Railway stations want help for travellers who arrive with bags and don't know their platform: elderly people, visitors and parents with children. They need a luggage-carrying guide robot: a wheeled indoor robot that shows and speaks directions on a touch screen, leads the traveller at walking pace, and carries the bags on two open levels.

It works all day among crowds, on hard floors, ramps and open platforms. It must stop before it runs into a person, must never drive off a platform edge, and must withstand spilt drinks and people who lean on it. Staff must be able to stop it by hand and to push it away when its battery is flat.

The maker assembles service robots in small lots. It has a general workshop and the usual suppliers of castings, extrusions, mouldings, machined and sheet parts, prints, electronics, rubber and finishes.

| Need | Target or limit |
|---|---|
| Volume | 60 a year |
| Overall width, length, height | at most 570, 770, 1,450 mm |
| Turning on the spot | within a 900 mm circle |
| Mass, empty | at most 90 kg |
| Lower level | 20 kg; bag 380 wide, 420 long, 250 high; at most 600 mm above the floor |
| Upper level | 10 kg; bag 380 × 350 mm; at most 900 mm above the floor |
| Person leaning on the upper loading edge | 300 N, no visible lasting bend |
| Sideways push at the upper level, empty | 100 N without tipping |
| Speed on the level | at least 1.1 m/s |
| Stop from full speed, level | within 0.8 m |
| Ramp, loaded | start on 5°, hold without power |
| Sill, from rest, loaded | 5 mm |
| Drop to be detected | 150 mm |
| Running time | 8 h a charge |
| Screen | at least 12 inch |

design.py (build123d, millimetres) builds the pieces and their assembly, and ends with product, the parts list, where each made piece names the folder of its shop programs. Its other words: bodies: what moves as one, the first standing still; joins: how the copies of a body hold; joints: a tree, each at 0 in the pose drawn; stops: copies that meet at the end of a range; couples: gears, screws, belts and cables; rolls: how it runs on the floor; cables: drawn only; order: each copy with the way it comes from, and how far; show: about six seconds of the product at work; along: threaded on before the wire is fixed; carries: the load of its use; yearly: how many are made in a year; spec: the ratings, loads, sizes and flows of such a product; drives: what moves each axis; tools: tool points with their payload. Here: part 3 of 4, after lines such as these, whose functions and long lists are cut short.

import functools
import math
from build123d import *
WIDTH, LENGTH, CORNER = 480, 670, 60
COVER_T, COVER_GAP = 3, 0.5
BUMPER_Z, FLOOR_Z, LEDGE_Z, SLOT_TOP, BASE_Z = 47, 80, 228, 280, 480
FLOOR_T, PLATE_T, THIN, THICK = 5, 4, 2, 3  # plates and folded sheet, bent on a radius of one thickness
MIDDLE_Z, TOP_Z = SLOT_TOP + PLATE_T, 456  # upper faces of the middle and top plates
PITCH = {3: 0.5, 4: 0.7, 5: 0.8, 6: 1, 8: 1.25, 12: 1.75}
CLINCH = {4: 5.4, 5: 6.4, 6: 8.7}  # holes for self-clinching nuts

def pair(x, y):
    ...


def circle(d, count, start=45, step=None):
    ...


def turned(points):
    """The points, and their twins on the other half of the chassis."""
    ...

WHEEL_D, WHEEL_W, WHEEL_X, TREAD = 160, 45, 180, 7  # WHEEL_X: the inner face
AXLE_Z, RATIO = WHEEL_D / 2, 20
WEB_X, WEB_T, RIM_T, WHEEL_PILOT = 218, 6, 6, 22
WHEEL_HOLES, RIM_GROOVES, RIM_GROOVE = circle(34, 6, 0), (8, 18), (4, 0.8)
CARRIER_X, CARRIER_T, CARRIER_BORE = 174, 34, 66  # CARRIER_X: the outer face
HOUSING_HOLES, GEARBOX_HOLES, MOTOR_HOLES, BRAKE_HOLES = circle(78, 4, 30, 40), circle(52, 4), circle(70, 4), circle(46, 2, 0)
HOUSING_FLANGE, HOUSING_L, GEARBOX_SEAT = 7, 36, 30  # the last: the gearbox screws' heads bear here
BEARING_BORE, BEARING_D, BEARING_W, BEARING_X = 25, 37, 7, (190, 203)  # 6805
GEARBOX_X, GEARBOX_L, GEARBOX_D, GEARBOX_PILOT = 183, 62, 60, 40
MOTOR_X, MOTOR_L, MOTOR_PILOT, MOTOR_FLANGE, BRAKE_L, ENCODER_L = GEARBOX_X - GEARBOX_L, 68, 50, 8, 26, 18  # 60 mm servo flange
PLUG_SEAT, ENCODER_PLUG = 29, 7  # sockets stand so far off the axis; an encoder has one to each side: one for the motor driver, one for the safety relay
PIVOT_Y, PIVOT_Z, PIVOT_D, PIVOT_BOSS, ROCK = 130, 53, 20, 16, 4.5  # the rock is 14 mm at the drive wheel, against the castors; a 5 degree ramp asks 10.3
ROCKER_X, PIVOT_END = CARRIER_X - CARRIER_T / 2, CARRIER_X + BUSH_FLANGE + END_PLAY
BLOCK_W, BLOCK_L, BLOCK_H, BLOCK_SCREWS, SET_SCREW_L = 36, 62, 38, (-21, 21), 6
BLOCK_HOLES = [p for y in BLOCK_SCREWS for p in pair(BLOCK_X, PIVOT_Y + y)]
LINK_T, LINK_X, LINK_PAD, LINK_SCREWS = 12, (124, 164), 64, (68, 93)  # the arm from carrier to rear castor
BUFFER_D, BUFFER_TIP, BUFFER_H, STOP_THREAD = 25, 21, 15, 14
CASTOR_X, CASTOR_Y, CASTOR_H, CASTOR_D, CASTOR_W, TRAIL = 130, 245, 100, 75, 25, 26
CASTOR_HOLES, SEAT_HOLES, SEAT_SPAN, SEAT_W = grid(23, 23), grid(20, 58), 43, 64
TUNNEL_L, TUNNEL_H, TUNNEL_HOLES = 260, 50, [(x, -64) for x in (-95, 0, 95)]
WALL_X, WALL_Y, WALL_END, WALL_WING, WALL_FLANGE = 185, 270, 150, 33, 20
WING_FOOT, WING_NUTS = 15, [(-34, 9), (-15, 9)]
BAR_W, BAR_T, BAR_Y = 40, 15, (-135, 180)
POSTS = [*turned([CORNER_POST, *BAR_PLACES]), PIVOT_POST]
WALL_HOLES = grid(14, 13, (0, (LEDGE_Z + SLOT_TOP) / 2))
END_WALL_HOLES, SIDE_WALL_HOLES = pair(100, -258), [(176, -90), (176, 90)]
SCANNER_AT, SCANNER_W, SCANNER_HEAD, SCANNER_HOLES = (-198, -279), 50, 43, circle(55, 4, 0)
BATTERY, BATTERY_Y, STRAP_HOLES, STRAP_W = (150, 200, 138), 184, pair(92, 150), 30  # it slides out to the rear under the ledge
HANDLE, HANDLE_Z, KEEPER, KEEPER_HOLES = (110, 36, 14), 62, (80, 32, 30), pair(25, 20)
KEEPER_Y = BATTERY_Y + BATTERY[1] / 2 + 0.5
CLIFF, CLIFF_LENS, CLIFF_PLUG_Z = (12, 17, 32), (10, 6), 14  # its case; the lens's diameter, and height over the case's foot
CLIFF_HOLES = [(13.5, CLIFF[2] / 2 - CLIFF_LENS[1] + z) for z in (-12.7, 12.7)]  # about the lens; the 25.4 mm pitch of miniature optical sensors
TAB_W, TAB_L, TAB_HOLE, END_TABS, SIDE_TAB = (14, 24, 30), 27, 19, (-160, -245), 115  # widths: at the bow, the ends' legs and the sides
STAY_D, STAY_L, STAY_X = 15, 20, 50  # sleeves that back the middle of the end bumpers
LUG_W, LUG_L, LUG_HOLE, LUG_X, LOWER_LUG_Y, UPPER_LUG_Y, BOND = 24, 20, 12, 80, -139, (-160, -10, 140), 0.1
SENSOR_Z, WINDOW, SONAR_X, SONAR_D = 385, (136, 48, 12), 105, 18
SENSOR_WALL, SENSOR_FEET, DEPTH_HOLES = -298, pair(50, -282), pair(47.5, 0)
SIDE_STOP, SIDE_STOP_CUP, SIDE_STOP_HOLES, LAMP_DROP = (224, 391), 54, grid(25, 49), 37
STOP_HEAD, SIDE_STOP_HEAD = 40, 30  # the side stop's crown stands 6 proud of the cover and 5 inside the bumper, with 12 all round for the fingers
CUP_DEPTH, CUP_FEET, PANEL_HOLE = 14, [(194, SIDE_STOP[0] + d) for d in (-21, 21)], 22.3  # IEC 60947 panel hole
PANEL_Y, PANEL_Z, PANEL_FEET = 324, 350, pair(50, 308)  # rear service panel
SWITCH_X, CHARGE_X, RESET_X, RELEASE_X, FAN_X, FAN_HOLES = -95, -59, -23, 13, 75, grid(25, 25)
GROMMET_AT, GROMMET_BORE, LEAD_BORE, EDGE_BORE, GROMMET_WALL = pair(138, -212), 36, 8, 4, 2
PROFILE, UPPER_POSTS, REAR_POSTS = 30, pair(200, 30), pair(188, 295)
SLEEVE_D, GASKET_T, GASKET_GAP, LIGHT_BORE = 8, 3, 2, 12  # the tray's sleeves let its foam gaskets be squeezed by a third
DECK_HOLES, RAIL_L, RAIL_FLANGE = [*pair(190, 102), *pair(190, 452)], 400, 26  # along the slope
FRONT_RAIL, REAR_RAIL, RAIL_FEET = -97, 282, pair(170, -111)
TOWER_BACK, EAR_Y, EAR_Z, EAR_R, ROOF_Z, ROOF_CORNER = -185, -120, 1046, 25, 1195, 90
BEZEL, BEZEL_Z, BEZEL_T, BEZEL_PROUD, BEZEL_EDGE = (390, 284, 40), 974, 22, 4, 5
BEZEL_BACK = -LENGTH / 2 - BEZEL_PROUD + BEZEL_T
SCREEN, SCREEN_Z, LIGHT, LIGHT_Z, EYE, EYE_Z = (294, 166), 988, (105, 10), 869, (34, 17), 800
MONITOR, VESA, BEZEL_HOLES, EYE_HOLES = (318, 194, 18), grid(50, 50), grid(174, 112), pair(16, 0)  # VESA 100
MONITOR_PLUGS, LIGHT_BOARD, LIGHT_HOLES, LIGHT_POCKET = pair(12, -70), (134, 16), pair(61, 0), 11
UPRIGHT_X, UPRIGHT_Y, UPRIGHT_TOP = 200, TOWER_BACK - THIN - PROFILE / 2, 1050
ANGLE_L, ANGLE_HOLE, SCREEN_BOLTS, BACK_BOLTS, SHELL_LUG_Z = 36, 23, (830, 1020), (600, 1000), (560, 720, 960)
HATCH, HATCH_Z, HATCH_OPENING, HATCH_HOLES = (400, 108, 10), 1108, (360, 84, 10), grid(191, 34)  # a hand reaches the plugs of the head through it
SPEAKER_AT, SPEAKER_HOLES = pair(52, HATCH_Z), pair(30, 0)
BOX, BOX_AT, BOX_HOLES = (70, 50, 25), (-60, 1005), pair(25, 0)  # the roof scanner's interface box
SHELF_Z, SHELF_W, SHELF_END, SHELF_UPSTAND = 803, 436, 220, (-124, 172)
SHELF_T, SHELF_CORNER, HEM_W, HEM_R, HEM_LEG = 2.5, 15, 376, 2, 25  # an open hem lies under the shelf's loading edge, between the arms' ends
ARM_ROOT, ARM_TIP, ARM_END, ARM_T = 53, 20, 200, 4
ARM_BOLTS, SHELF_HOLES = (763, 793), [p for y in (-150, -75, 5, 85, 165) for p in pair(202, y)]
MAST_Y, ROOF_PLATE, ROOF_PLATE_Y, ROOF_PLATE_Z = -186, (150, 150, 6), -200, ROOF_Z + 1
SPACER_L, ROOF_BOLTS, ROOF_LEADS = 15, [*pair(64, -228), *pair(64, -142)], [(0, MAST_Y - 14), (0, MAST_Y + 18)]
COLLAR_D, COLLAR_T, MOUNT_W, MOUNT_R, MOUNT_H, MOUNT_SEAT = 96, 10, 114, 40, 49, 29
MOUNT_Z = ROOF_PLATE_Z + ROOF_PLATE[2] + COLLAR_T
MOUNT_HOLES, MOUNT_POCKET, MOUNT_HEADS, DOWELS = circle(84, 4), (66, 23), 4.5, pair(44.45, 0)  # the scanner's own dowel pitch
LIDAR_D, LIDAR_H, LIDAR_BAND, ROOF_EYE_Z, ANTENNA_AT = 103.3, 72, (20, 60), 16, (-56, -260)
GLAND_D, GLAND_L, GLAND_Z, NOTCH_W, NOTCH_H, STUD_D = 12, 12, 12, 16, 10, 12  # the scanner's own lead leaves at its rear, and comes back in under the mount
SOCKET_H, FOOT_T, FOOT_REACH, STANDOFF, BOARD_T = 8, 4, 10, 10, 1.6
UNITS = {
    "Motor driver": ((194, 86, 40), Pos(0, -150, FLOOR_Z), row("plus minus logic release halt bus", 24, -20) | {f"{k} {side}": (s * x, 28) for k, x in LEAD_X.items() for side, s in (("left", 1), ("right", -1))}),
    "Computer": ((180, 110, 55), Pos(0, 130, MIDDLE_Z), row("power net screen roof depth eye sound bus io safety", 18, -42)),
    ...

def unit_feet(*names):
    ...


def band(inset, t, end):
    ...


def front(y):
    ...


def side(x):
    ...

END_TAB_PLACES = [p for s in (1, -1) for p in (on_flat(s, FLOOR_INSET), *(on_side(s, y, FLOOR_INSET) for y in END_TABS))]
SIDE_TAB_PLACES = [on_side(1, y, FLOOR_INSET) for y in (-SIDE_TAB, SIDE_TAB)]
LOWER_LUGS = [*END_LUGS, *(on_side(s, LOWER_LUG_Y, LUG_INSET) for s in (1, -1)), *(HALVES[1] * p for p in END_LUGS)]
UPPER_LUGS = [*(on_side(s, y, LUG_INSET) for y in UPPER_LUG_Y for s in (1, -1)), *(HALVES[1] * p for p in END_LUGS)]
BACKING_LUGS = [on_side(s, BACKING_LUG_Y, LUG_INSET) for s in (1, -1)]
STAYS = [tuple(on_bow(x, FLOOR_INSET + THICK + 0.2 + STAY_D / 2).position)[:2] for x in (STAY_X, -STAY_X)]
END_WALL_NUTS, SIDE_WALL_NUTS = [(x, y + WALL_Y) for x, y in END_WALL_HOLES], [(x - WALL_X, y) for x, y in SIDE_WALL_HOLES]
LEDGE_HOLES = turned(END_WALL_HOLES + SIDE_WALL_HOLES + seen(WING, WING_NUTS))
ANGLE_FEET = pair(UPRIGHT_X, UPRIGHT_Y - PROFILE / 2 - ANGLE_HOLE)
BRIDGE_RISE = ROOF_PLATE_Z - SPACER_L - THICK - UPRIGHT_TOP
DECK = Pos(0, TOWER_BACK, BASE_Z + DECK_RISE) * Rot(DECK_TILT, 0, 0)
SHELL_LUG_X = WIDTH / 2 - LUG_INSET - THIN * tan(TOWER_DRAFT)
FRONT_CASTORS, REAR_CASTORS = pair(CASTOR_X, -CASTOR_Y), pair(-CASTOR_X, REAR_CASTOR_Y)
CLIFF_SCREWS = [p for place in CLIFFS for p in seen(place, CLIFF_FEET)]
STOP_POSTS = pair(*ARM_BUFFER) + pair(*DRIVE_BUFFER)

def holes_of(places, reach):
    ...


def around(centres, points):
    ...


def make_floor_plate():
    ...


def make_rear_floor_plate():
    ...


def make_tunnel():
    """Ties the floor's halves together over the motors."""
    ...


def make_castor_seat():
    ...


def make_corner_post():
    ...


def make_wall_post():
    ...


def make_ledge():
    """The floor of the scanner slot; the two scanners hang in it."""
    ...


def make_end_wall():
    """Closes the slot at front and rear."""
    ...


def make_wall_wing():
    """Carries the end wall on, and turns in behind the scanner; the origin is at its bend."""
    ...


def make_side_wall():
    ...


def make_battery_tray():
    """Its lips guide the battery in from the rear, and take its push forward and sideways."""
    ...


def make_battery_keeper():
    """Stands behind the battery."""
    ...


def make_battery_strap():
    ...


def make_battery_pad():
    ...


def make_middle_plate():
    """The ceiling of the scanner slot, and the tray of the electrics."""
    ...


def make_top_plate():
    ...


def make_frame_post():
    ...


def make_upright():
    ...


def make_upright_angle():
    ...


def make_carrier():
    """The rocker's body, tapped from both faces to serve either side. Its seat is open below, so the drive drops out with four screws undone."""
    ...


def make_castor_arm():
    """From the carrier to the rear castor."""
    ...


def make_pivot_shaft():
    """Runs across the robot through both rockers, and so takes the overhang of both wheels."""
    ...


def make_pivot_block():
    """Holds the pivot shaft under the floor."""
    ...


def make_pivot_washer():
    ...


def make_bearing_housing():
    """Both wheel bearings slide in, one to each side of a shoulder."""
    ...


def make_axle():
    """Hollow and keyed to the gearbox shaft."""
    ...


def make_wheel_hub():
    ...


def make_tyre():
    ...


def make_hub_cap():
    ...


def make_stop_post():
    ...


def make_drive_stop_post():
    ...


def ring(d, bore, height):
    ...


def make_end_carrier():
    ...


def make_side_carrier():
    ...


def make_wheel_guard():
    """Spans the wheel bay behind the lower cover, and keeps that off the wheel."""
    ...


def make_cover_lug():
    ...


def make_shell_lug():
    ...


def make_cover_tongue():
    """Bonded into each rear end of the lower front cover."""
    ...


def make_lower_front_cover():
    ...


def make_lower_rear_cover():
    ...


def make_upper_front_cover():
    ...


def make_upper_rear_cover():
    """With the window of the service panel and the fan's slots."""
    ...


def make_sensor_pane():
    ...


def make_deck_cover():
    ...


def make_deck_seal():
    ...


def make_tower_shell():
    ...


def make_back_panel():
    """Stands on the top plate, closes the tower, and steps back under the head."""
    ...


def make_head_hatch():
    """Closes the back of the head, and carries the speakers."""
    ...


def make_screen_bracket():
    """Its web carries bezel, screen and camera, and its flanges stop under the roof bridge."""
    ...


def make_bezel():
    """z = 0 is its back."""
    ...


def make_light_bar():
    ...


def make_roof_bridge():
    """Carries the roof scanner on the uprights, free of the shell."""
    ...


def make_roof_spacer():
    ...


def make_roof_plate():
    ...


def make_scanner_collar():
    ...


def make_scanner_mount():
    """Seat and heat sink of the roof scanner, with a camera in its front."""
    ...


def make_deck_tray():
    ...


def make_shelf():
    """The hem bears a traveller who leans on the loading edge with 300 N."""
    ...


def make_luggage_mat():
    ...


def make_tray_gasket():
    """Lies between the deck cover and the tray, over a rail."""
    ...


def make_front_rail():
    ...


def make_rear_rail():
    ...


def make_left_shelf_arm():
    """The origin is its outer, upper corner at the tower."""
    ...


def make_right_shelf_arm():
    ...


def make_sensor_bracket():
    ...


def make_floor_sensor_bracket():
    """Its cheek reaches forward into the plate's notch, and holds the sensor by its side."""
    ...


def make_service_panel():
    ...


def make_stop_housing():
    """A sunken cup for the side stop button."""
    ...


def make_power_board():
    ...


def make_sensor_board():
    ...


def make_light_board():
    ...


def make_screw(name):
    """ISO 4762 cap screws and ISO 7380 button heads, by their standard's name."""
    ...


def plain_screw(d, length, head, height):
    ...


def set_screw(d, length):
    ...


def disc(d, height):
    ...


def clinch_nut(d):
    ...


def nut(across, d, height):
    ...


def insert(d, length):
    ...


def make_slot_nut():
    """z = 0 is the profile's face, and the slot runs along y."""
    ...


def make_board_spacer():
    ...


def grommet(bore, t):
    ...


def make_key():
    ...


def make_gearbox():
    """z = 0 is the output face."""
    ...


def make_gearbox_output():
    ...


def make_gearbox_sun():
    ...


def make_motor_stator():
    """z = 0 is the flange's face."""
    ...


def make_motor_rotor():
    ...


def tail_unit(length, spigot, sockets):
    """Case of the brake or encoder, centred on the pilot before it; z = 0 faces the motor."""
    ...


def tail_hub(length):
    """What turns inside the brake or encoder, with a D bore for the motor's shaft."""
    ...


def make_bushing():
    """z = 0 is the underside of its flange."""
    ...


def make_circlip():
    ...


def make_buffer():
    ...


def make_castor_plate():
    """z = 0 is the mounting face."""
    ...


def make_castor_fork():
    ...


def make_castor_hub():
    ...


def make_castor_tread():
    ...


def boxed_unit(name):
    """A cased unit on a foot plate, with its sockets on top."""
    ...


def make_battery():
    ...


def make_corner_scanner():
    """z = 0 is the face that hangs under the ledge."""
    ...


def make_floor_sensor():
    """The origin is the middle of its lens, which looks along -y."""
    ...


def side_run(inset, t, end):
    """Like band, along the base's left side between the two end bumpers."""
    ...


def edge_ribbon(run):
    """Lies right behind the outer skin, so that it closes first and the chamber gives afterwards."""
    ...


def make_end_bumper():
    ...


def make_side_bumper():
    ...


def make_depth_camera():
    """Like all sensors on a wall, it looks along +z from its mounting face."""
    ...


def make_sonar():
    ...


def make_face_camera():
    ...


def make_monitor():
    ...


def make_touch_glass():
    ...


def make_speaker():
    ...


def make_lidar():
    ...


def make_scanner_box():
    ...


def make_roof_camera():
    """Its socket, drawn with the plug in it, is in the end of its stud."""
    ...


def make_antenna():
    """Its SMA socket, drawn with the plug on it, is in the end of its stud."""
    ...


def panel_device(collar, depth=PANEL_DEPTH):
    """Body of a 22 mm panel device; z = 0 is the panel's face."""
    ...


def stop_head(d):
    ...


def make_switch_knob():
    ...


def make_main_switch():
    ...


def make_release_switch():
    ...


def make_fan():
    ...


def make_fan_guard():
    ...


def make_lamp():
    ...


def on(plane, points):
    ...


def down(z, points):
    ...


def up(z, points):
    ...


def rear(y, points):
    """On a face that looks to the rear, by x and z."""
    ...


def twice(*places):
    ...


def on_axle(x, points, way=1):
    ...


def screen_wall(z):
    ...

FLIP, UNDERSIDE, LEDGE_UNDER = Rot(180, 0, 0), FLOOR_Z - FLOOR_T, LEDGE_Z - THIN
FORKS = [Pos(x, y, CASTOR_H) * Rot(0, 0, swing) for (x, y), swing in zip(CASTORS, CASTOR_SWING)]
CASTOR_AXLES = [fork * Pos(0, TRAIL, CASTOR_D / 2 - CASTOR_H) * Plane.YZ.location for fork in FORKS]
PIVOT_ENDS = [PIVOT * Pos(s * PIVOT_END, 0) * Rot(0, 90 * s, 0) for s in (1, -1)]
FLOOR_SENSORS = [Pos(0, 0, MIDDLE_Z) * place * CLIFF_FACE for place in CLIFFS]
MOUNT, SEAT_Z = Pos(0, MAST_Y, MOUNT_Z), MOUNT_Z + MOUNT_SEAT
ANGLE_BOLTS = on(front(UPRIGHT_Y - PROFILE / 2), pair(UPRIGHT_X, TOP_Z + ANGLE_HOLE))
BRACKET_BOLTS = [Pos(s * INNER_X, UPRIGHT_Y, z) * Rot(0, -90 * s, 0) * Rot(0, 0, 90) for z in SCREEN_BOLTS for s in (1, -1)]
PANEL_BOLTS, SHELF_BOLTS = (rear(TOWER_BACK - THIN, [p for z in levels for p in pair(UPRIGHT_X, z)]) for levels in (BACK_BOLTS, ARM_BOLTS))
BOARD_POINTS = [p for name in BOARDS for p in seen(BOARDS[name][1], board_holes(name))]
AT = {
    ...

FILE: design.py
    "Shell lug": [Pos(s * SHELL_LUG_X, TOWER_BACK - THIN, z) * Rot(90, 0, 0) * Rot(0, 0, 90 * s) for z in SHELL_LUG_Z for s in (1, -1)],
    "Screen bracket": [Pos(0, BEZEL_BACK, BEZEL_Z)],
    "Light grommet": screen_wall(LIGHT_Z),
    "Bezel": screen_wall(BEZEL_Z),
    "Bezel insert": rear(BEZEL_BACK, around([(0, BEZEL_Z)], BEZEL_HOLES)),
    "Monitor": screen_wall(SCREEN_Z),
    "Touch glass": screen_wall(SCREEN_Z),
    "Light bar": on(front(BEZEL_BACK - BEZEL_T + 5), [(0, LIGHT_Z)]),
    "Light board": on(front(BEZEL_BACK - LIGHT_POCKET + BOARD_T), [(0, LIGHT_Z)]),
    "Light screw": rear(BEZEL_BACK - LIGHT_POCKET + BOARD_T, around([(0, LIGHT_Z)], LIGHT_HOLES)),
    "Face camera": screen_wall(EYE_Z),
    "Roof bridge": [Pos(0, 0, UPRIGHT_TOP)],
    "Roof spacer": down(ROOF_PLATE_Z - SPACER_L, ROOF_BOLTS),
    "Roof plate": [Pos(0, MAST_Y, ROOF_PLATE_Z)],
    "Scanner collar": [MOUNT * Pos(0, 0, -COLLAR_T)],
    "Scanner mount": [MOUNT],
    "Dowel": down(SEAT_Z - 8, around([(0, MAST_Y)], DOWELS)),
    "Roof scanner": [Pos(0, MAST_Y, SEAT_Z)],
    "Scanner window": [Pos(0, MAST_Y, SEAT_Z + LIDAR_BAND[0])],
    "Tripod screw": up(MOUNT_Z + MOUNT_POCKET[1], [(0, MAST_Y)]),
    "Roof camera": on(front(MAST_Y - MOUNT_W / 2), [(0, MOUNT_Z + ROOF_EYE_Z)]),
    "Roof lens": on(front(MAST_Y - MOUNT_W / 2 - 7), [(0, MOUNT_Z + ROOF_EYE_Z)]),
    "Antenna": down(ROOF_PLATE_Z + ROOF_PLATE[2], [ANTENNA_AT]),
}


def lifted(places, by):
    return [p * Pos(0, 0, by) for p in places]


SCREWS = {
    "Tunnel screw": ("ISO4762 M5x8", down(FLOOR_Z + THICK, turned(TUNNEL_HOLES))),
    "Castor screw": ("ISO7380 M6x16", down(CASTOR_H + THICK, around(FRONT_CASTORS, CASTOR_HOLES))),
    "Rear castor screw": ("ISO7380 M6x25", down(CASTOR_H + LINK_T, around(REAR_CASTORS[::-1], CASTOR_HOLES))),
    "Seat screw": ("ISO4762 M5x8", down(FLOOR_Z + THICK, around(FRONT_CASTORS, SEAT_HOLES))),
    "Post foot screw": ("ISO7380 M8x20", up(UNDERSIDE, POSTS)),
    "Block screw": ("ISO4762 M6x20", down(FLOOR_Z, BLOCK_HOLES)),
    "Pivot screw": ("ISO7380 M6x16", lifted(PIVOT_ENDS, THICK)),
    "Castor arm screw": ("ISO4762 M8x30", down(CASTOR_H + LINK_T, [(x, y) for x in (ROCKER_X, -ROCKER_X) for y in LINK_SCREWS])),
    "Floor sensor screw": ("ISO4762 M3x10", [place * screw for place in FLOOR_SENSORS for screw in on(side(CLIFF[0] / 2 + THIN), CLIFF_HOLES)]),
    "Driver screw": ("ISO4762 M5x10", down(FLOOR_Z + FOOT_T, unit_feet("Motor driver"))),
    "Strap screw": ("ISO4762 M5x10", down(FLOOR_Z + THIN + THICK, STRAP_HOLES)),
    "Keeper screw": ("ISO4762 M5x12", up(UNDERSIDE, around([(0, KEEPER_Y)], KEEPER_HOLES))),
    "Housing screw": ("ISO4762 M5x16", on_axle(CARRIER_X + HOUSING_FLANGE, HOUSING_HOLES)),
    "Gearbox screw": ("ISO4762 M5x30", on_axle(CARRIER_X + GEARBOX_SEAT, GEARBOX_HOLES)),
    "Motor screw": ("ISO4762 M4x16", on_axle(MOTOR_X - MOTOR_FLANGE, MOTOR_HOLES, -1)),
    "Brake screw": ("ISO4762 M3x50", on_axle(MOTOR_X - MOTOR_L - BRAKE_L - ENCODER_L, BRAKE_HOLES, -1)),
    "Wheel screw": ("ISO7380 M4x14", on_axle(WEB_X + WEB_T + THIN, WHEEL_HOLES)),
    "Stop post screw": ("ISO4762 M6x16", down(MIDDLE_Z, STOP_POSTS)),
    "Ledge screw": ("ISO7380 M4x8", up(LEDGE_UNDER, LEDGE_HOLES)),
    "Scanner screw": ("ISO7380 M3x8", down(LEDGE_Z, turned(around([SCANNER_AT], SCANNER_HOLES)))),
    "Wall screw": ("ISO7380 M4x10", twice(*on(side(WALL_X), around([(y, 0) for y in BAR_Y], WALL_HOLES)))),
    "End tab screw": ("ISO7380 M5x8", up(UNDERSIDE - THICK, turned(holes_of(END_TAB_PLACES, TAB_HOLE)))),
    "Side tab screw": ("ISO7380 M5x16", up(UNDERSIDE - PLATE_T, turned(holes_of(SIDE_TAB_PLACES, TAB_HOLE)))),
    "Stay screw": ("ISO4762 M5x25", up(UNDERSIDE - STAY_L, turned(STAYS))),
    "Frame foot screw": ("ISO7380 M8x20", up(SLOT_TOP, UPPER_POSTS + REAR_POSTS + pair(UPRIGHT_X, UPRIGHT_Y))),
    "Post head screw": ("ISO7380 M8x20", down(MIDDLE_Z, POSTS)),
    "End wall screw": ("ISO4762 M4x10", down(MIDDLE_Z, turned(END_WALL_HOLES))),
    "Unit screw": ("ISO4762 M4x8", down(MIDDLE_Z + FOOT_T, unit_feet(*list(UNITS)[1:]))),
    "Board screw": ("ISO4762 M3x6", down(MIDDLE_Z + STANDOFF + BOARD_T, BOARD_POINTS)),
    "Bracket screw": ("ISO4762 M4x6", down(MIDDLE_Z + THIN, SENSOR_FEET + PANEL_FEET + CLIFF_SCREWS)),
    "Depth camera screw": ("ISO4762 M4x6", rear(SENSOR_WALL + THIN, around([(0, SENSOR_Z)], DEPTH_HOLES))),
    "Fan screw": ("ISO7380 M4x35", rear(PANEL_Y, around([(FAN_X, PANEL_Z)], FAN_HOLES))),
    "Cup screw": ("ISO4762 M4x10", down(MIDDLE_Z + 6, CUP_FEET)),
    "Frame head screw": ("ISO7380 M8x20", down(TOP_Z, UPPER_POSTS)),
    "Angle foot screw": ("ISO7380 M6x12", down(TOP_Z + THICK, ANGLE_FEET)),
    "Angle screw": ("ISO7380 M6x10", lifted(ANGLE_BOLTS, THICK)),
    "Screen bracket screw": ("ISO7380 M6x10", lifted(BRACKET_BOLTS, THIN)),
    "Back panel screw": ("ISO7380 M6x10", lifted(PANEL_BOLTS, THIN)),
    "Arm screw": ("ISO7380 M6x14", lifted(SHELF_BOLTS, THIN + ARM_T)),
    "Monitor screw": ("ISO4762 M4x8", rear(BEZEL_BACK + THIN, around([(0, SCREEN_Z)], VESA))),
    "Bezel screw": ("ISO4762 M4x8", rear(BEZEL_BACK + THIN, around([(0, BEZEL_Z)], BEZEL_HOLES))),
    "Face camera screw": ("ISO4762 M3x6", rear(BEZEL_BACK + THIN, around([(0, EYE_Z)], EYE_HOLES))),
    "Speaker screw": ("ISO7380 M3x8", rear(EAR_Y, around(SPEAKER_AT, SPEAKER_HOLES))),
    "Hatch screw": ("ISO7380 M4x8", rear(EAR_Y, around([(0, HATCH_Z)], HATCH_HOLES))),
    "Box screw": ("ISO7380 M4x8", rear(TOWER_BACK, around([BOX_AT], BOX_HOLES))),
    "Roof bridge screw": ("ISO7380 M8x20", down(UPRIGHT_TOP + THICK, pair(UPRIGHT_X, UPRIGHT_Y))),
    "Lower cover screw": ("ISO7380 M4x10", up(UNDERSIDE, holes_of(LOWER_LUGS, LUG_HOLE))),
    "Backing lug screw": ("ISO7380 M4x10", up(UNDERSIDE, holes_of(BACKING_LUGS, LUG_HOLE))),
    "Upper cover screw": ("ISO7380 M4x10", down(TOP_Z, holes_of(UPPER_LUGS, LUG_HOLE))),
    "Stop cover screw": ("ISO7380 M3x8", on(side(WIDTH / 2), around([SIDE_STOP], SIDE_STOP_HOLES))),
    "Shell screw": ("ISO7380 M4x8", rear(TOWER_BACK, [p for z in SHELL_LUG_Z for p in pair(SHELL_LUG_X - LUG_HOLE, z)])),
    "Front rail screw": ("ISO4762 M4x6", down(TOP_Z + THIN, RAIL_FEET)),
    "Rear rail screw": ("ISO7380 M8x20", down(TOP_Z + THIN, REAR_POSTS)),
    "Deck screw": ("ISO7380 M4x12", on(Plane(DECK).offset(GASKET_GAP + THIN), DECK_HOLES)),
    "Shelf screw": ("ISO7380 M4x6", down(SHELF_Z + SHELF_T, SHELF_HOLES)),
    "Mount screw": ("ISO4762 M4x40", down(SEAT_Z - MOUNT_HEADS, around([(0, MAST_Y)], MOUNT_HOLES))),
    "Roof screw": ("ISO7380 M5x30", down(ROOF_PLATE_Z + ROOF_PLATE[2], ROOF_BOLTS)),
}
AT |= {name: places for name, (_, places) in SCREWS.items()}

# Self-clinching nuts in sheet that is too thin to tap: piece, thread and places on the piece
RAIL_NUTS = [Pos(0, 0, -TOP_Z) * DECK * p for p in up(-COVER_T - THIN, DECK_HOLES)]
CLINCHED = [
    ("End wall", 4, down(THIN, END_WALL_NUTS) + up(SLOT_TOP - LEDGE_Z - THIN, END_WALL_NUTS)),
    ("Wall wing", 4, down(THIN, WING_NUTS)),
    ("Side wall", 4, down(THIN, SIDE_WALL_NUTS)),
    ("Cover lug", 4, down(THIN, [(0, LUG_HOLE)])),
    ("Shell lug", 4, down(THIN, [(0, LUG_HOLE)])),
    ("Front rail", 4, RAIL_NUTS[:2]),
    ("Rear rail", 4, RAIL_NUTS[2:]),
    ("Roof bridge", 5, up(BRIDGE_RISE, ROOF_BOLTS)),
    ("Top plate", 6, up(0, ANGLE_FEET)),
    ("Battery keeper", 5, down(THICK, KEEPER_HOLES)),
    ("Wheel guard", 5, down(THICK, holes_of(SIDE_TAB_PLACES, TAB_HOLE))),
    ("Back panel", 4, on(front(EAR_Y - TOWER_BACK - 2 * THIN), around([(0, HATCH_Z - TOP_Z)], HATCH_HOLES))),
]
NUTS_OF = {}
for piece, thread, spots in CLINCHED:
    for number, place in enumerate(AT[piece], 1):
        nuts = AT.setdefault(f"Clinch nut M{thread}", [])
        NUTS_OF[f"{piece}-{number}"] = [f"Clinch nut M{thread}-{len(nuts) + k + 1}" for k in range(len(spots))]
        nuts += [place * spot for spot in spots]


def placed(name, piece=None):
    piece = piece or make_screw(SCREWS[name][0])
    return [place * piece for place in AT[name]]


if __name__ == "__main__":
    assembly = Compound(children=[
        *placed("Floor plate", make_floor_plate()),  # Floor plate
        *placed("Rear floor plate", make_rear_floor_plate()),  # Rear floor plate
        *placed("Tunnel", make_tunnel()),  # Tunnel
        *placed("Castor seat", make_castor_seat()),  # Castor seat

        *placed("Castor plate", make_castor_plate()),  # Castor plate
        *placed("Castor fork", make_castor_fork()),  # Castor fork
        *placed("Castor hub", make_castor_hub()),  # Castor hub
        *placed("Castor tread", make_castor_tread()),  # Castor tread
        *placed("Castor nut", nut(10, 6, 7)),  # Castor nut
        *placed("Corner post", make_corner_post()),  # Corner post
        *placed("Wall post", make_wall_post()),  # Wall post
        *placed("Ledge", make_ledge()),  # Ledge
        *placed("End wall", make_end_wall()),  # End wall
        *placed("Wall wing", make_wall_wing()),  # Wall wing
        *placed("Side wall", make_side_wall()),  # Side wall
        *placed("Corner scanner", make_corner_scanner()),  # Corner scanner
        *placed("Floor sensor bracket", make_floor_sensor_bracket()),  # Floor sensor bracket
        *placed("Floor sensor", make_floor_sensor()),  # Floor sensor
        *placed("Lead grommet", grommet(LEAD_BORE, FLOOR_T)),  # Lead grommet
        *placed("Battery tray", make_battery_tray()),  # Battery tray
        *placed("Battery", make_battery()),  # Battery
        *placed("Battery pad", make_battery_pad()),  # Battery pad
        *placed("Battery strap", make_battery_strap()),  # Battery strap
        *placed("Battery keeper", make_battery_keeper()),  # Battery keeper
        *placed("Carrier", make_carrier()),  # Carrier
        *placed("Castor arm", make_castor_arm()),  # Castor arm
        *placed("Pivot shaft", make_pivot_shaft()),  # Pivot shaft
        *placed("Pivot block", make_pivot_block()),  # Pivot block
        *placed("Pivot washer", make_pivot_washer()),  # Pivot washer
        *placed("Pivot set screw", set_screw(6, SET_SCREW_L)),  # Pivot set screw
        *placed("Bearing housing", make_bearing_housing()),  # Bearing housing
        *placed("Bearing outer ring", ring(BEARING_D, 29.3, BEARING_W)),  # Bearing outer ring
        *placed("Bearing inner ring", ring(28.8, BEARING_BORE, BEARING_W)),  # Bearing inner ring
        *placed("Bearing spacer", ring(28, BEARING_BORE + 0.1, BEARING_X[1] - BEARING_X[0] - BEARING_W)),  # Bearing spacer
        *placed("Axle", make_axle()),  # Axle
        *placed("Circlip", make_circlip()),  # Circlip
        *placed("Wheel hub", make_wheel_hub()),  # Wheel hub
        *placed("Tyre", make_tyre()),  # Tyre
        *placed("Hub cap", make_hub_cap()),  # Hub cap
        *placed("Gearbox", make_gearbox()),  # Gearbox
        *placed("Gearbox output", make_gearbox_output()),  # Gearbox output
        *placed("Gearbox sun", make_gearbox_sun()),  # Gearbox sun
        *placed("Motor stator", make_motor_stator()),  # Motor stator
        *placed("Motor rotor", make_motor_rotor()),  # Motor rotor
        *placed("Brake", tail_unit(BRAKE_L, 2, (0,))),  # Brake
        *placed("Brake hub", tail_hub(BRAKE_L)),  # Brake hub
        *placed("Encoder", tail_unit(ENCODER_L, 0, (-ENCODER_PLUG, ENCODER_PLUG))),  # Encoder
        *placed("Encoder disc", tail_hub(ENCODER_L)),  # Encoder disc
        *placed("Key", make_key()),  # Key
        *placed("Bushing", make_bushing()),  # Bushing
        *placed("Stop post", make_stop_post()),  # Stop post
        *placed("Drive stop post", make_drive_stop_post()),  # Drive stop post
        *placed("Buffer", make_buffer()),  # Buffer
        *placed("End carrier", make_end_carrier()),  # End carrier
        *placed("Contact strip", edge_ribbon(band)),  # Contact strip
        *placed("End bumper", make_end_bumper()),  # End bumper
        *placed("End grommet", grommet(EDGE_BORE, THICK)),  # End grommet
        *placed("Bumper stay", ring(STAY_D, 5.3, STAY_L)),  # Bumper stay
        *placed("Side carrier", make_side_carrier()),  # Side carrier
        *placed("Side strip", edge_ribbon(side_run)),  # Side strip
        *placed("Side bumper", make_side_bumper()),  # Side bumper
        *placed("Side grommet", grommet(EDGE_BORE, PLATE_T)),  # Side grommet
        *placed("Wheel guard", make_wheel_guard()),  # Wheel guard
        *placed("Middle plate", make_middle_plate()),  # Middle plate
        *placed("Top plate", make_top_plate()),  # Top plate
        *placed("Grommet", grommet(GROMMET_BORE, PLATE_T)),  # Grommet
        *placed("Frame post", make_frame_post()),  # Frame post
        *placed("Upright", make_upright()),  # Upright
        *placed("Upright angle", make_upright_angle()),  # Upright angle
        *placed("Slot nut", make_slot_nut()),  # Slot nut
        *placed("Motor driver", boxed_unit("Motor driver")),  # Motor driver
        *placed("Computer", boxed_unit("Computer")),  # Computer
        *placed("Router", boxed_unit("Router")),  # Router
        *placed("Safety relay", boxed_unit("Safety relay")),  # Safety relay
        *placed("Inertial unit", boxed_unit("Inertial unit")),  # Inertial unit
        *placed("Contactor", boxed_unit("Contactor")),  # Contactor
        *placed("Main fuse", boxed_unit("Main fuse")),  # Main fuse
        *placed("Control fuse", boxed_unit("Control fuse")),  # Control fuse
        *placed("Minus bar", boxed_unit("Minus bar")),  # Minus bar
        *placed("Release battery", boxed_unit("Release battery")),  # Release battery
        *placed("Power board", make_power_board()),  # Power board
        *placed("Sensor board", make_sensor_board()),  # Sensor board
        *placed("Board spacer", make_board_spacer()),  # Board spacer
        *placed("Sensor bracket", make_sensor_bracket()),  # Sensor bracket
        *placed("Depth camera", make_depth_camera()),  # Depth camera
        *placed("Sonar", make_sonar()),  # Sonar
        *placed("Sonar nut", nut(24, SONAR_D, 4)),  # Sonar nut
        *placed("Service panel", make_service_panel()),  # Service panel
        *placed("Main switch", make_main_switch()),  # Main switch
        *placed("Switch knob", make_switch_knob()),  # Switch knob
        *placed("Charging socket", panel_device(12)),  # Charging socket
        *placed("Reset button", panel_device(9)),  # Reset button
        *placed("Release switch", make_release_switch()),  # Release switch
        *placed("Fan", make_fan()),  # Fan
        *placed("Fan guard", make_fan_guard()),  # Fan guard
        *placed("Fan nut", nut(7, 4, 5)),  # Fan nut
        *placed("Stop housing", make_stop_housing()),  # Stop housing
        *placed("Housing insert", insert(3, 6)),  # Housing insert
        *placed("Power lamp", make_lamp()),  # Power lamp
        *placed("Stop button", panel_device(7)),  # Stop button
        *placed("Stop head", stop_head(STOP_HEAD)),  # Stop head
        *placed("Side stop button", panel_device(7)),  # Side stop button
        *placed("Side stop head", stop_head(SIDE_STOP_HEAD)),  # Side stop head
        *placed("Panel nut", nut(26, 22, 5)),  # Panel nut
        *placed("Lower front cover", make_lower_front_cover()),  # Lower front cover
        *placed("Lower rear cover", make_lower_rear_cover()),  # Lower rear cover
        *placed("Cover tongue", make_cover_tongue()),  # Cover tongue
        *placed("Upper front cover", make_upper_front_cover()),  # Upper front cover
        *placed("Upper rear cover", make_upper_rear_cover()),  # Upper rear cover
        *placed("Cover lug", make_cover_lug()),  # Cover lug
        *placed("Sensor pane", make_sensor_pane()),  # Sensor pane
        *placed("Front rail", make_front_rail()),  # Front rail
        *placed("Rear rail", make_rear_rail()),  # Rear rail
        *placed("Deck cover", make_deck_cover()),  # Deck cover
        *placed("Deck seal", make_deck_seal()),  # Deck seal
        *placed("Tray sleeve", ring(SLEEVE_D, 4.3, COVER_T + GASKET_GAP)),  # Tray sleeve
        *placed("Tray gasket", make_tray_gasket()),  # Tray gasket
        *placed("Deck tray", make_deck_tray()),  # Deck tray
        *placed("Luggage mat", make_luggage_mat()),  # Luggage mat
        *placed("Shelf", make_shelf()),  # Shelf
        *placed("Left shelf arm", make_left_shelf_arm()),  # Left shelf arm
        *placed("Right shelf arm", make_right_shelf_arm()),  # Right shelf arm
        *placed("Back panel", make_back_panel()),  # Back panel
        *placed("Scanner box", make_scanner_box()),  # Scanner box
        *placed("Head hatch", make_head_hatch()),  # Head hatch
        *placed("Speaker", make_speaker()),  # Speaker
        *placed("Tower shell", make_tower_shell()),  # Tower shell
        *placed("Shell lug", make_shell_lug()),  # Shell lug
        *placed("Screen bracket", make_screen_bracket()),  # Screen bracket
        *placed("Light grommet", grommet(LIGHT_BORE, THIN)),  # Light grommet
        *placed("Bezel", make_bezel()),  # Bezel
        *placed("Bezel insert", insert(4, 8)),  # Bezel insert
        *placed("Monitor", make_monitor()),  # Monitor
        *placed("Touch glass", make_touch_glass()),  # Touch glass
        *placed("Light bar", make_light_bar()),  # Light bar
        *placed("Light board", make_light_board()),  # Light board
        *placed("Light screw", plain_screw(2.9, 9.5, 5.5, 2.4)),  # Light screw
        *placed("Face camera", make_face_camera()),  # Face camera
        *placed("Roof bridge", make_roof_bridge()),  # Roof bridge
        *placed("Roof spacer", make_roof_spacer()),  # Roof spacer
        *placed("Roof plate", make_roof_plate()),  # Roof plate
        *placed("Scanner collar", make_scanner_collar()),  # Scanner collar
        *placed("Scanner mount", make_scanner_mount()),  # Scanner mount
        *placed("Dowel", disc(4, 12)),  # Dowel
        *placed("Roof scanner", make_lidar()),  # Roof scanner
        *placed("Scanner window", ring(LIDAR_D - 1, LIDAR_D - 8, LIDAR_BAND[1] - LIDAR_BAND[0])),  # Scanner window
        *placed("Tripod screw", plain_screw(6.35, 12.7, 9.5, 6.35)),  # Tripod screw
        *placed("Roof camera", make_roof_camera()),  # Roof camera
        *placed("Roof lens", disc(20, 2)),  # Roof lens
        *placed("Antenna", make_antenna()),  # Antenna
        *placed("Tunnel screw"),  # Tunnel screw
        *placed("Castor screw"),  # Castor screw
        *placed("Rear castor screw"),  # Rear castor screw
        *placed("Seat screw"),  # Seat screw
        *placed("Post foot screw"),  # Post foot screw
        *placed("Block screw"),  # Block screw
        *placed("Pivot screw"),  # Pivot screw
        *placed("Castor arm screw"),  # Castor arm screw
        *placed("Floor sensor screw"),  # Floor sensor screw
        *placed("Driver screw"),  # Driver screw
        *placed("Strap screw"),  # Strap screw
        *placed("Keeper screw"),  # Keeper screw
        *placed("Housing screw"),  # Housing screw
        *placed("Gearbox screw"),  # Gearbox screw
        *placed("Motor screw"),  # Motor screw
        *placed("Brake screw"),  # Brake screw
        *placed("Wheel screw"),  # Wheel screw
        *placed("Stop post screw"),  # Stop post screw
        *placed("Ledge screw"),  # Ledge screw
        *placed("Scanner screw"),  # Scanner screw
        *placed("Wall screw"),  # Wall screw
        *placed("End tab screw"),  # End tab screw
        *placed("Side tab screw"),  # Side tab screw
        *placed("Stay screw"),  # Stay screw
        *placed("Frame foot screw"),  # Frame foot screw
        *placed("Post head screw"),  # Post head screw
        *placed("End wall screw"),  # End wall screw
        *placed("Unit screw"),  # Unit screw
        *placed("Board screw"),  # Board screw
        *placed("Bracket screw"),  # Bracket screw
        *placed("Depth camera screw"),  # Depth camera screw
        *placed("Fan screw"),  # Fan screw
        *placed("Cup screw"),  # Cup screw
        *placed("Frame head screw"),  # Frame head screw
        *placed("Angle foot screw"),  # Angle foot screw
        *placed("Angle screw"),  # Angle screw
        *placed("Screen bracket screw"),  # Screen bracket screw
        *placed("Back panel screw"),  # Back panel screw
        *placed("Arm screw"),  # Arm screw
        *placed("Monitor screw"),  # Monitor screw
        *placed("Bezel screw"),  # Bezel screw
        *placed("Face camera screw"),  # Face camera screw
        *placed("Speaker screw"),  # Speaker screw
        *placed("Hatch screw"),  # Hatch screw
        *placed("Box screw"),  # Box screw
        *placed("Roof bridge screw"),  # Roof bridge screw
        *placed("Lower cover screw"),  # Lower cover screw
        *placed("Backing lug screw"),  # Backing lug screw
        *placed("Upper cover screw"),  # Upper cover screw
        *placed("Stop cover screw"),  # Stop cover screw
        *placed("Shell screw"),  # Shell screw
        *placed("Front rail screw"),  # Front rail screw
        *placed("Rear rail screw"),  # Rear rail screw
        *placed("Deck screw"),  # Deck screw
        *placed("Shelf screw"),  # Shelf screw
        *placed("Mount screw"),  # Mount screw
        *placed("Roof screw"),  # Roof screw
        *placed("Clinch nut M4", clinch_nut(4)),  # Clinch nut M4
        *placed("Clinch nut M5", clinch_nut(5)),  # Clinch nut M5
        *placed("Clinch nut M6", clinch_nut(6)),  # Clinch nut M6
    ])


# ---------------------------------------------------------------- pieces
STEEL, SHEET, ALU, BAR, PROFILE_ALU = "mild steel S235", "steel DC01", "aluminium 5052-H32", "aluminium 6061-T6", "aluminium 6063-T6"
BLUE, WHITE, BLACK, DARK, GREY = "#27489f paint", "#f1efe9 plastic", "#17181a paint", "#35373a paint", "#6d6e68 paint"
MADE = {
    (STEEL, BLACK): "Floor plate, Rear floor plate, Tunnel, Castor seat, Castor arm, Upright angle, Roof bridge, Battery strap, Battery keeper, End carrier, Side carrier, Wheel guard",
    (STEEL, "zinc steel"): "Pivot washer",
    (STEEL, DARK): "Shelf, Left shelf arm, Right shelf arm",
    (SHEET, BLACK): "Ledge, Battery tray, Front rail, Rear rail",
    (SHEET, GREY): "End wall, Wall wing, Side wall",
    (SHEET, DARK): "Deck tray",
    (SHEET, "zinc steel"): "Cover lug, Shell lug",
    (ALU, BLACK): "Middle plate, Roof plate, Floor sensor bracket",
    (ALU, DARK): "Back panel, Head hatch",
    (ALU, "aluminium"): "Top plate, Screen bracket, Sensor bracket, Hub cap, Scanner collar",
    (ALU, GREY): "Service panel",
    (BAR, "aluminium"): "Wall post, Carrier, Bearing housing, Wheel hub, Pivot block, Stop post, Drive stop post, Roof spacer",
    (BAR, "#2b2c30 paint"): "Scanner mount",
    (PROFILE_ALU, "aluminium"): "Frame post, Upright",
    ("free-cutting steel 11SMnPb30", "blackened steel"): "Corner post",
    ("steel C45", "blackened steel"): "Axle",
    ("hardened shaft steel", "steel"): "Pivot shaft",
    ("TPU", "#8b8d8a plastic"): "Tyre",
    ("rubber EPDM", "black rubber"): "Luggage mat",
    ("foam", "black rubber"): "Battery pad, Tray gasket, Deck seal",  # closed-cell EPDM
    ("ABS", BLUE): "Lower front cover, Lower rear cover, Upper front cover, Upper rear cover, Deck cover",
    ("ABS", WHITE): "Tower shell",
    ("ABS", "#141415 plastic"): "Bezel, Cover tongue",
    ("PC", "#26272b clear"): "Sensor pane",
    ("acrylic", "#8df5b0 plastic"): "Light bar",
    ("PA12", "#1d1a24 plastic"): "Stop housing",
    ("FR4", "green"): "Power board, Sensor board, Light board",
}


def threads(d, points, z0, z1, male=False, pitch=None):
    return [{"male": male, "d": d, "pitch": pitch or PITCH[d], "from": [x, y, z0], "to": [x, y, z1]} for x, y in points]


def bought(name, grams, finish="black plastic", material=None, *tapped, **more):
    return {"bought": name, "grams": grams, "finish": finish} | ({"material": material} if material else {}) | ({"threads": sum(tapped, [])} if tapped else {}) | more


CENTRE = [(0, 0)]
CASTOR = "swivel castor 75 x 25, top plate 60 x 60, double ball race, thread guards, 60 kg"
GEARBOX = "planetary gearbox size 60, two stages, 20:1, 44 N m, with shaft seal"
MOTOR = "brushless servo motor 60 mm, 24 V 200 W, 0.64 N m, 1.9 N m peak, 3000 rpm, with Hall sensors and rear D shaft"
STOP, SMALL_STOP = (f"emergency stop button 22 mm, {d} mm mushroom head, twist to release, two NC contacts, 24 V 3 A" for d in (STOP_HEAD, SIDE_STOP_HEAD))
LIDAR, MONITOR_NAME = "16-beam 360 degree laser scanner 103 x 72, 12 V 8 W", "open-frame touch monitor 13.3 inch, 12 V 10 W, VESA 100"
ROOF_CAMERA, SWITCH = "USB wide-angle camera, M12 stud with socket, 5 V 1 W", "battery main switch 22 mm, 48 V 50 A"
BRAKE = "spring-applied brake 24 V 7 W, 0.5 N m, for emergency stops, 30 mm pilot, hub for an 8 mm D shaft"
ENCODER = "safety encoder, sine and cosine, 1024 lines, 5 V, with two isolated outputs, 30 mm pilot, hub for an 8 mm D shaft"
END_EDGE, SIDE_EDGE = (f"safety edge, hollow EPDM profile 33 x 12 with contact ribbon, 24 V, 8k2 end resistor, {length}" for length in ("820 long with two R60 corners", "278 long"))
PANEL_THREAD = threads(22, CENTRE, 0, -14, True, 1.5)
BOUGHT = {
    **{name: {"bought": size, "finish": "stainless steel" if name == "Stop cover screw" else "blackened steel"} for name, (size, _) in SCREWS.items()},
    "Castor nut": {"bought": "ISO7040 M6"},
    "Pivot set screw": {"bought": f"ISO4026 M6x{SET_SCREW_L}"},
    "Fan nut": {"bought": "ISO10511 M4"},
    **{f"Clinch nut M{d}": {"bought": f"CLINCH M{d}"} for d in CLINCH},
    "Housing insert": {"bought": "INSERT M3x6"},
    "Bezel insert": {"bought": "INSERT M4x8"},
    "Light screw": {"bought": "TAPPING 2.9x9.5"},
    "Dowel": {"bought": "ISO2338 4x12"},
    "Power lamp": {"bought": "LED 5", "finish": "#f0c8d0 plastic"},
    "Bearing outer ring": {"bought": "BEARING 6805"},
    "Bearing inner ring": {"bought": "BEARING 6805"},
    "Tripod screw": bought("socket cap screw 1/4-20 UNC x 1/2", 5, "steel", "steel", threads(6.35, CENTRE, 0, -12.7, True, 1.27)),
    "Slot nut": bought("slot nut M6 for 8 mm slot, with spring ball", 9, "zinc steel", "steel", threads(6, CENTRE, -0.5, -7)),
    "Board spacer": bought("hexagon spacer M3 x 10, male-female", 2, "brass", "brass", threads(3, CENTRE, 0, -PLATE_T, True), threads(3, CENTRE, STANDOFF, STANDOFF - 7)),
    "Sonar nut": bought("thin nut M18 x 1", 6, "steel", "brass", threads(SONAR_D, CENTRE, 0, 4, pitch=1)),
    "Panel nut": bought("panel nut M22 x 1.5", 3, "black plastic", "PA6", threads(22, CENTRE, 0, 5, pitch=1.5)),
    "Grommet": bought("rubber grommet, 36 bore, for a 40 hole in 4 mm", 4, "black rubber", "rubber"),
    "Lead grommet": bought("rubber grommet, 8 bore, for a 12 hole in 5 mm", 1, "black rubber", "rubber"),
    "Light grommet": bought("rubber grommet, 12 bore, for a 16 hole in 2 mm", 1, "black rubber", "rubber"),
    "End grommet": bought("rubber grommet, 4 bore, for an 8 hole in 3 mm", 1, "black rubber", "rubber"),
    "Side grommet": bought("rubber grommet, 4 bore, for an 8 hole in 4 mm", 1, "black rubber", "rubber"),
    "Tray sleeve": bought("spacer sleeve 8 x 4.3 x 5", 1, "zinc steel", "steel"),
    "Bumper stay": bought("spacer sleeve 15 x 5.3 x 20", 24, "blackened steel", "steel"),
    "Key": bought("parallel key DIN 6885 A 5 x 5 x 20", 4, "steel", "steel"),
    "Circlip": bought("circlip DIN 471 25 x 1.2", 2, "blackened steel", "spring steel", flexible=True),
    "Bushing": bought("flanged plain bush 20 x 23 x 16.5, steel-backed PTFE", 16, "steel", "steel"),
    "Bearing spacer": bought("inner ring spacer 25 x 28 x 6", 6, "steel", "steel"),
    "Buffer": bought("rubber buffer 25 x 15 with M6 stud, 55 Shore A", 18, "black rubber", "rubber", threads(6, CENTRE, BUFFER_H, BUFFER_H + 10, True)),
    "Castor plate": bought(CASTOR, 130, "zinc steel", "steel"),
    "Castor fork": bought(CASTOR, 150, "blackened steel", "steel"),
    "Castor hub": bought(CASTOR, 70, "chrome", "steel"),
    "Castor tread": bought(CASTOR, 55, "#3a3a3a plastic", "TPU"),
    "Gearbox": bought(GEARBOX, 640, "blackened steel", "steel", threads(5, GEARBOX_HOLES, 0, -11), threads(4, MOTOR_HOLES, -GEARBOX_L, 11 - GEARBOX_L)),
    "Gearbox output": bought(GEARBOX, 260, "steel", "steel"),
    "Gearbox sun": bought(GEARBOX, 140, "steel", "steel"),
    "Motor stator": bought(MOTOR, 720, BLACK, "aluminium", threads(3, BRAKE_HOLES, -MOTOR_L, 8 - MOTOR_L)),
    "Motor rotor": bought(MOTOR, 300, "steel", "steel"),
    "Brake": bought(BRAKE, 250, "steel", "steel"),
    "Brake hub": bought(BRAKE, 30, "steel", "steel"),
    "Encoder": bought(ENCODER, 80),
    "Encoder disc": bought(ENCODER, 10, "aluminium", "aluminium"),
    "Battery": bought("lithium battery pack 25.2 V 40 Ah, with handle, management board, protection and thermistor", 7800, "#23324a plastic"),
    "Release battery": bought("standby NiMH battery 24 V 1.2 Ah, with its own charger and fuse", 560, GREY),
    "Motor driver": bought("two-channel servo driver 20 to 36 V, 2 x 12 A, 36 A peak, CAN, quick stop, safe torque off, brake relays with a terminal for a release supply", 750, "aluminium", "aluminium"),
    "Computer": bought("passively cooled navigation computer 24 V 45 W, input 9 to 36 V, with CAN, USB and HDMI", 1500, DARK, "aluminium"),
    "Router": bought("wireless router with Ethernet switch, 12 V 5 W, passing 12 V to three scanners", 350, GREY, "aluminium"),
    "Safety relay": bought("programmable two-channel safety controller 24 V 6 W, with a speed and direction monitor for two encoders, pulse-tested inputs, outputs that choose the scanners' fields, and a delayed output", 550, "#e8c020 plastic"),
    "Inertial unit": bought("inertial measuring unit 5 V 0.3 W", 20, "#d06a1c plastic"),
    "Contactor": bought("DC contactor 80 A, coil 24 V 4 W with diode", 300),
    "Main fuse": bought("fuse holder with 40 A fuse, 58 V", 50),
    "Control fuse": bought("fuse holder with 15 A fuse, 58 V", 30),
    "Minus bar": bought("covered bus bar 100 A, three ways", 70),
    "Corner scanner": bought("270 degree planar laser scanner 50 x 50, 12 V 3.6 W, with Ethernet, two protective-field outputs and paired inputs that choose among its fields", 150, "#101014 plastic", None, threads(3, circle(2 * SCANNER_HOLES[0][0], 4), 0, -8)),
    "Floor sensor": bought("laser time-of-flight sensor 12 x 17 x 32, class 1, 1 degree beam, 2 m, 24 V 0.5 W, with switching output and test input", 15, "black plastic", None,
                           [{"male": False, "d": 3, "pitch": PITCH[3], "from": [CLIFF[0] / 2, y, z], "to": [-CLIFF[0] / 2, y, z]} for y, z in CLIFF_HOLES]),
    "End bumper": bought(END_EDGE, 130, "black rubber", "rubber"),
    "Contact strip": bought(END_EDGE, 50, "black rubber", "rubber"),
    "Side bumper": bought(SIDE_EDGE, 45, "black rubber", "rubber"),
    "Side strip": bought(SIDE_EDGE, 17, "black rubber", "rubber"),
    "Depth camera": bought("USB stereo depth camera 124 x 29 x 26, 5 V 3.5 W", 120, GREY, "aluminium", threads(4, DEPTH_HOLES, 0, 6)),
    "Sonar": bought("ultrasonic sensor M18 with trigger input, 5 V 0.2 W", 35, "#e9ecf2 plastic", None, threads(SONAR_D, CENTRE, 0, -14, True, 1)),
    "Face camera": bought("USB camera 44 x 22, 5 V 1 W", 18, "#101014 plastic", None, threads(3, EYE_HOLES, 0, 6)),
    "Monitor": bought(MONITOR_NAME, 950, BLACK, "steel", threads(4, VESA, 0, 8)),
    "Touch glass": bought(MONITOR_NAME, 300, "#cfe3f8 plastic"),
    "Speaker": bought("USB speaker 50 mm with amplifier, 5 V 3 W", 75, "black plastic", None, threads(3, SPEAKER_HOLES, 0, 6)),
    "Roof scanner": bought(LIDAR, 760, "aluminium", "aluminium", threads(6.35, CENTRE, 0, 9, pitch=1.27)),
    "Scanner window": bought(LIDAR, 70, "#2d6394 plastic"),
    "Scanner box": bought("interface box of the 16-beam scanner, 12 V and Ethernet", 90, "black plastic", None, threads(4, BOX_HOLES, 0, 8)),
    "Roof camera": bought(ROOF_CAMERA, 22, "aluminium", "aluminium", threads(STUD_D, CENTRE, 0, -14, True)),
    "Roof lens": bought(ROOF_CAMERA, 3, "#202228 plastic"),
    "Antenna": bought("wireless antenna, M12 stud with SMA socket", 30, "#3c4046 plastic", None, threads(STUD_D, CENTRE, 0, -ROOF_PLATE[2], True)),
    "Stop button": bought(STOP, 40, "#d9d4cf plastic", None, PANEL_THREAD),
    "Stop head": bought(STOP, 12, "#d8372c plastic"),
    "Side stop button": bought(SMALL_STOP, 40, "black plastic", None, PANEL_THREAD),
    "Side stop head": bought(SMALL_STOP, 8, "#d8372c plastic"),
    "Main switch": bought(SWITCH, 60, "black plastic", None, PANEL_THREAD),
    "Switch knob": bought(SWITCH, 8, "#d8372c plastic"),
    "Charging socket": bought("charging socket 22 mm, 29.4 V 10 A, with interlock contact and cap", 35, "black plastic", None, PANEL_THREAD),
    "Reset button": bought("reset push button 22 mm, one NO contact, 24 V", 25, "#2f62c8 plastic", None, PANEL_THREAD),
    "Release switch": bought("brake release key switch 22 mm, one NO and two NC contacts, 24 V 3 A", 45, "chrome", None, PANEL_THREAD),
    "Fan": bought("fan 60 x 25, 12 V 1.5 W", 60),
    "Fan guard": bought("wire finger guard 60 mm", 9, "chrome", "steel"),
}
PIECES = {name: {"folder": name.lower().replace(" ", "_"), "material": material, "finish": finish} for (material, finish), names in MADE.items() for name in names.split(", ")} | BOUGHT


# ---------------------------------------------------------------- copies, bodies and joints

def copies(*names, half=None):
    """All copies of these pieces, or those of one drive (half 0 or 1)."""
    lists = [[f"{name}-{k + 1}" for k in range(len(AT[name]))] for name in names]
    return [c for every in lists for c in (every if half is None else every[half * len(every) // 2:(half + 1) * len(every) // 2])]


def some(name, *numbers):
    return [f"{name}-{k}" for k in numbers]


def where(copy):
    name, number = copy.rsplit("-", 1)
    return AT[name][int(number) - 1]


def along(place):
    return [round(v, 5) for v in Plane(place).z_dir]


def castor_nuts(k):
    return copies("Castor nut")[4 * k - 4:4 * k]


SIDES = {"left": 0, "right": 1}
CORNERS = ["front left", "front right", "rear right", "rear left"]
bodies, joints, couples, drives, stops = {"frame": copies("Floor plate")}, [], [], [], []
joins = []
for name, h in SIDES.items():
    k, x = h + 1, 1 - 2 * h
    bodies[f"{name} carrier"] = copies("Carrier", "Bearing housing", "Bearing outer ring", "Gearbox", "Motor stator", "Brake", "Encoder", "Bushing", "Castor arm", "Castor arm screw",
                                       "Housing screw", "Gearbox screw", "Motor screw", "Brake screw", "Rear castor screw", half=h) + some("Castor plate", 4 - h) + castor_nuts(4 - h)
    bodies[f"{name} wheel"] = copies("Axle", "Bearing inner ring", "Bearing spacer", "Circlip", "Wheel hub", "Tyre", "Hub cap", "Wheel screw", "Gearbox output", half=h) + some("Key", 2 * k)
    bodies[f"{name} rotor"] = copies("Motor rotor", "Gearbox sun", "Brake hub", "Encoder disc", half=h) + some("Key", 2 * k - 1)
    joints += [
        {"name": f"{name} suspension", "type": "hinge", "on": "frame", "moves": f"{name} carrier", "at": [x * ROCKER_X, PIVOT_Y, PIVOT_Z], "axis": [1, 0, 0], "range": [-ROCK, ROCK]},
        {"name": f"{name} wheel", "type": "hinge", "on": f"{name} carrier", "moves": f"{name} wheel", "at": [x * (WHEEL_X + WHEEL_W / 2), 0, AXLE_Z], "axis": [1, 0, 0]},
        {"name": f"{name} rotor", "type": "hinge", "on": f"{name} carrier", "moves": f"{name} rotor", "at": [x * MOTOR_X, 0, AXLE_Z], "axis": [1, 0, 0]},
    ]
    couples += [{"follows": f"{name} rotor", "drive": f"{name} wheel", "ratio": RATIO, "between": [f"Gearbox sun-{k}", f"Gearbox output-{k}"], "unit": True}]
    # 0.64 N m x 20 x 0.9 = 11.5 N m; 3000 rpm / 20 = 900 degrees a second = 1.26 m/s
    # The brakes give 0.5 N m x 20 = 10 N m a wheel, 250 N in all, of which the tyres pass on 200 N: alone they stop the loaded robot
    # with 1.8 m/s2 on the level, and with 0.95 m/s2 down that ramp.
    drives += [{"joint": f"{name} wheel", "by": [f"Motor stator-{k}", f"Motor rotor-{k}"], "rated": 11.5, "peak": 34, "speed": 900, "brake": True}]
    stops += [{"joint": f"{name} suspension", "at": ROCK, "between": [f"Castor arm-{k}", f"Buffer-{k}"]},
              {"joint": f"{name} suspension", "at": -ROCK, "between": [f"Carrier-{k}", f"Buffer-{k + 2}"]}]
    joins += [[f"Tyre-{k}", f"Wheel hub-{k}", "overmould"], [f"Circlip-{k}", f"Axle-{k}", "snap"], [f"End bumper-{k}", f"End carrier-{k}", "glue"],
              [f"Side bumper-{k}", f"Side carrier-{k}", "glue"], [f"Dowel-{k}", "Scanner mount-1", "press"]]
    joins += [[f"Contact strip-{k}", f"End bumper-{k}", "glue"], [f"Side strip-{k}", f"Side bumper-{k}", "glue"]]  # bonded by the edge's maker
    joins += [[f"{part} grommet-{k}", f"{part} carrier-{k}", "snap"] for part in ("End", "Side")]
    joins += [[c, f"Carrier-{k}", "press"] for c in copies("Bushing", half=h)] + [[c, f"Axle-{k}", "press"] for c in copies("Bearing inner ring", half=h)]
    joins += [[c, f"Bearing housing-{k}", "glue"] for c in copies("Bearing outer ring", half=h)]  # retaining compound
for k, name in enumerate(CORNERS, 1):
    bodies[f"{name} fork"], bodies[f"{name} castor"] = [f"Castor fork-{k}"], [f"Castor hub-{k}", f"Castor tread-{k}"]
    joints += [{"name": f"{name} swivel", "type": "hinge", "on": "frame" if k < 3 else f"{name.split()[1]} carrier", "moves": f"{name} fork", "at": list(FORKS[k - 1].position - (0, 0, 10)), "axis": [0, 0, 1]},
               {"name": f"{name} castor", "type": "hinge", "on": f"{name} fork", "moves": f"{name} castor", "at": list(CASTOR_AXLES[k - 1].position), "axis": along(CASTOR_AXLES[k - 1])}]

LUGS = {"Lower front cover": some("Cover lug", *range(1, 5)), "Lower rear cover": some("Cover lug", 5, 6), "Upper front cover": some("Cover lug", *range(7, 13)),
        "Upper rear cover": some("Cover lug", 13, 14), "Tower shell": copies("Shell lug")}
joins += [[c, f"{cover}-1", "glue"] for cover, lugs in LUGS.items() for c in lugs]  # methacrylate adhesive
joins += [[c, "Lower front cover-1", "glue"] for c in copies("Cover tongue")]
joins += [[c, sheet, "press"] for sheet, nuts in NUTS_OF.items() for c in nuts]
joins += [[c, "Middle plate-1" if k < 2 else "Top plate-1", "snap"] for k, c in enumerate(copies("Grommet"))]
joins += [[c, "Stop housing-1", "press"] for c in copies("Housing insert")] + [[c, "Bezel-1", "press"] for c in copies("Bezel insert")]  # knurled and set hot
joins += [[c, "Floor plate-1" if where(c).position.Y < 0 else "Rear floor plate-1", "snap"] for c in copies("Lead grommet")] + [["Light grommet-1", "Screen bracket-1", "snap"]]
joins += [["Sensor pane-1", "Upper front cover-1", "glue"], ["Light bar-1", "Bezel-1", "glue"], ["Power lamp-1", "Stop housing-1", "glue"],
          ["Battery pad-1", "Battery strap-1", "glue"], ["Deck seal-1", "Back panel-1", "glue"], ["Luggage mat-1", "Deck tray-1", "glue"], ["Luggage mat-2", "Shelf-1", "glue"]]

# ---------------------------------------------------------------- order of assembly
UP, DOWN, FRONT, REAR, OVER_DECK = [0, 0, 1], [0, 0, -1], [0, -1, 0], [0, 1, 0], [[0, 0, 50], [0, 600, 0]]


def put(what, way=UP, travel=400):
    """One step; sheets with clinch nuts get these first, and come one by one."""
    what, how = copies(what) if isinstance(what, str) else what, {"path": way} if isinstance(way[0], list) else {"from": way, "travel": travel}
    if what[0] not in NUTS_OF:
        return [{"put": what} | how]
    return [step for c in what for step in (*group(c.lower(), [{"put": [c]}], fit(NUTS_OF[c], 10)), {"put": [f"@{c.lower()}"]} | how)]


def fit(what, travel=60, turn=False):
    """Steps for screws, nuts and the like, each of which comes in along its own axis."""
    ways = {}
    for c in copies(what) if isinstance(what, str) else what:
        ways.setdefault(tuple(along(where(c) * FLIP if turn else where(c))), []).append(c)
    return [{"put": group, "from": list(way), "travel": travel} for way, group in ways.items()]


def group(name, *steps):
    return [{"group": name, "steps": sum(steps, [])}]


def drive_steps(name, h):
    """One drive: built on the bench, lifted into its carrier from below, and then given its wheel."""
    mine, out, inward, k = functools.partial(copies, half=h), [1 - 2 * h, 0, 0], [2 * h - 1, 0, 0], h + 1
    bearing = lambda n: [f"Bearing outer ring-{n}", f"Bearing inner ring-{n}"]
    return [
        *group(f"{name} motor", put(mine("Motor stator", "Motor rotor")), put(some("Key", 2 * k - 1), [0, 1 - 2 * h, 0], 60),
               put(mine("Brake", "Brake hub"), inward), put(mine("Encoder", "Encoder disc"), inward), fit(mine("Brake screw"))),
        *group(f"{name} gear motor", put(mine("Gearbox", "Gearbox output", "Gearbox sun")), put(some("Key", 2 * k), [0, 1 - 2 * h, 0], 60), put([f"@{name} motor"], inward), fit(mine("Motor screw"), 130)),
        *group(f"{name} wheel", put(mine("Wheel hub")), [{"put": mine("Tyre"), "in_place": "poured"}]),  # injection-moulded over the hub
        *group(f"{name} axle", put(mine("Axle")), put(bearing(2 * k), inward), put(mine("Bearing spacer"), inward)),  # each bearing is pressed on by its inner ring
        *group(f"{name} drive", put(mine("Bearing housing")), put([f"@{name} axle"], out), put(bearing(2 * k - 1), inward), put(mine("Circlip"), inward),
               put([f"@{name} gear motor"], inward), fit(mine("Gearbox screw"))),
        *put([f"@{name} drive"], [[4.5 * out[0], 0, 0], [0, 0, -200]]), *fit(mine("Housing screw")),
        *put([f"@{name} wheel"], out), *put(mine("Hub cap"), out), *fit(mine("Wheel screw")),
    ]


def cover_steps(name, *more):
    return group(name.lower(), put(name), put(LUGS[name], REAR if "rear" not in name else FRONT, 700), *more)


order = [
    *put(copies("Floor plate", "Rear floor plate")), *put("Tunnel"), *fit("Tunnel screw", 250), *put("Wall post"), *fit(some("Post foot screw", 2, 3, 5, 6, 7)),
    *(step for name, h in SIDES.items() for step in group(f"{name} rocker", put(copies("Carrier", half=h)), fit(copies("Bushing", half=h)))),
    *group("rockers", put("Pivot shaft"), *(put(copies("Pivot block", half=h), [1 - 2 * h, 0, 0]) + put([f"@{name} rocker"], [1 - 2 * h, 0, 0]) for name, h in SIDES.items()),
           fit("Pivot washer"), fit("Pivot screw")),
    *put(["@rockers"], DOWN), *fit("Block screw", 250), *fit("Pivot set screw"),
    *put("Castor arm"), *fit("Castor arm screw", 250), *put("Castor seat"), *fit("Seat screw", 250),
    *(step for k in range(1, 5) for step in put([f"Castor {part}-{k}" for part in ("plate", "fork", "hub", "tread")], DOWN)),
    *(step for c in copies("Castor nut") for step in put([c], [math.copysign(1, where(c).position.X - math.copysign(CASTOR_X, where(c).position.X)), 0, 0], 40)),
    *fit("Castor screw", 250), *fit("Rear castor screw", 250),
    *put("Lead grommet"), *put("Motor driver"), *fit("Driver screw", 250),
    *put("Battery tray"), *group("strap", put("Battery strap"), put("Battery pad", DOWN)), *put(["@strap"]), *fit("Strap screw", 250),
    *put("Corner post"), *fit(some("Post foot screw", 1, 4)),
    *group("slot", put("Ledge"), put("Corner scanner", DOWN), fit("Scanner screw"), put("End wall"), put("Wall wing"), put("Side wall"), fit("Ledge screw")), *put(["@slot"]), *fit("Wall screw", 90),
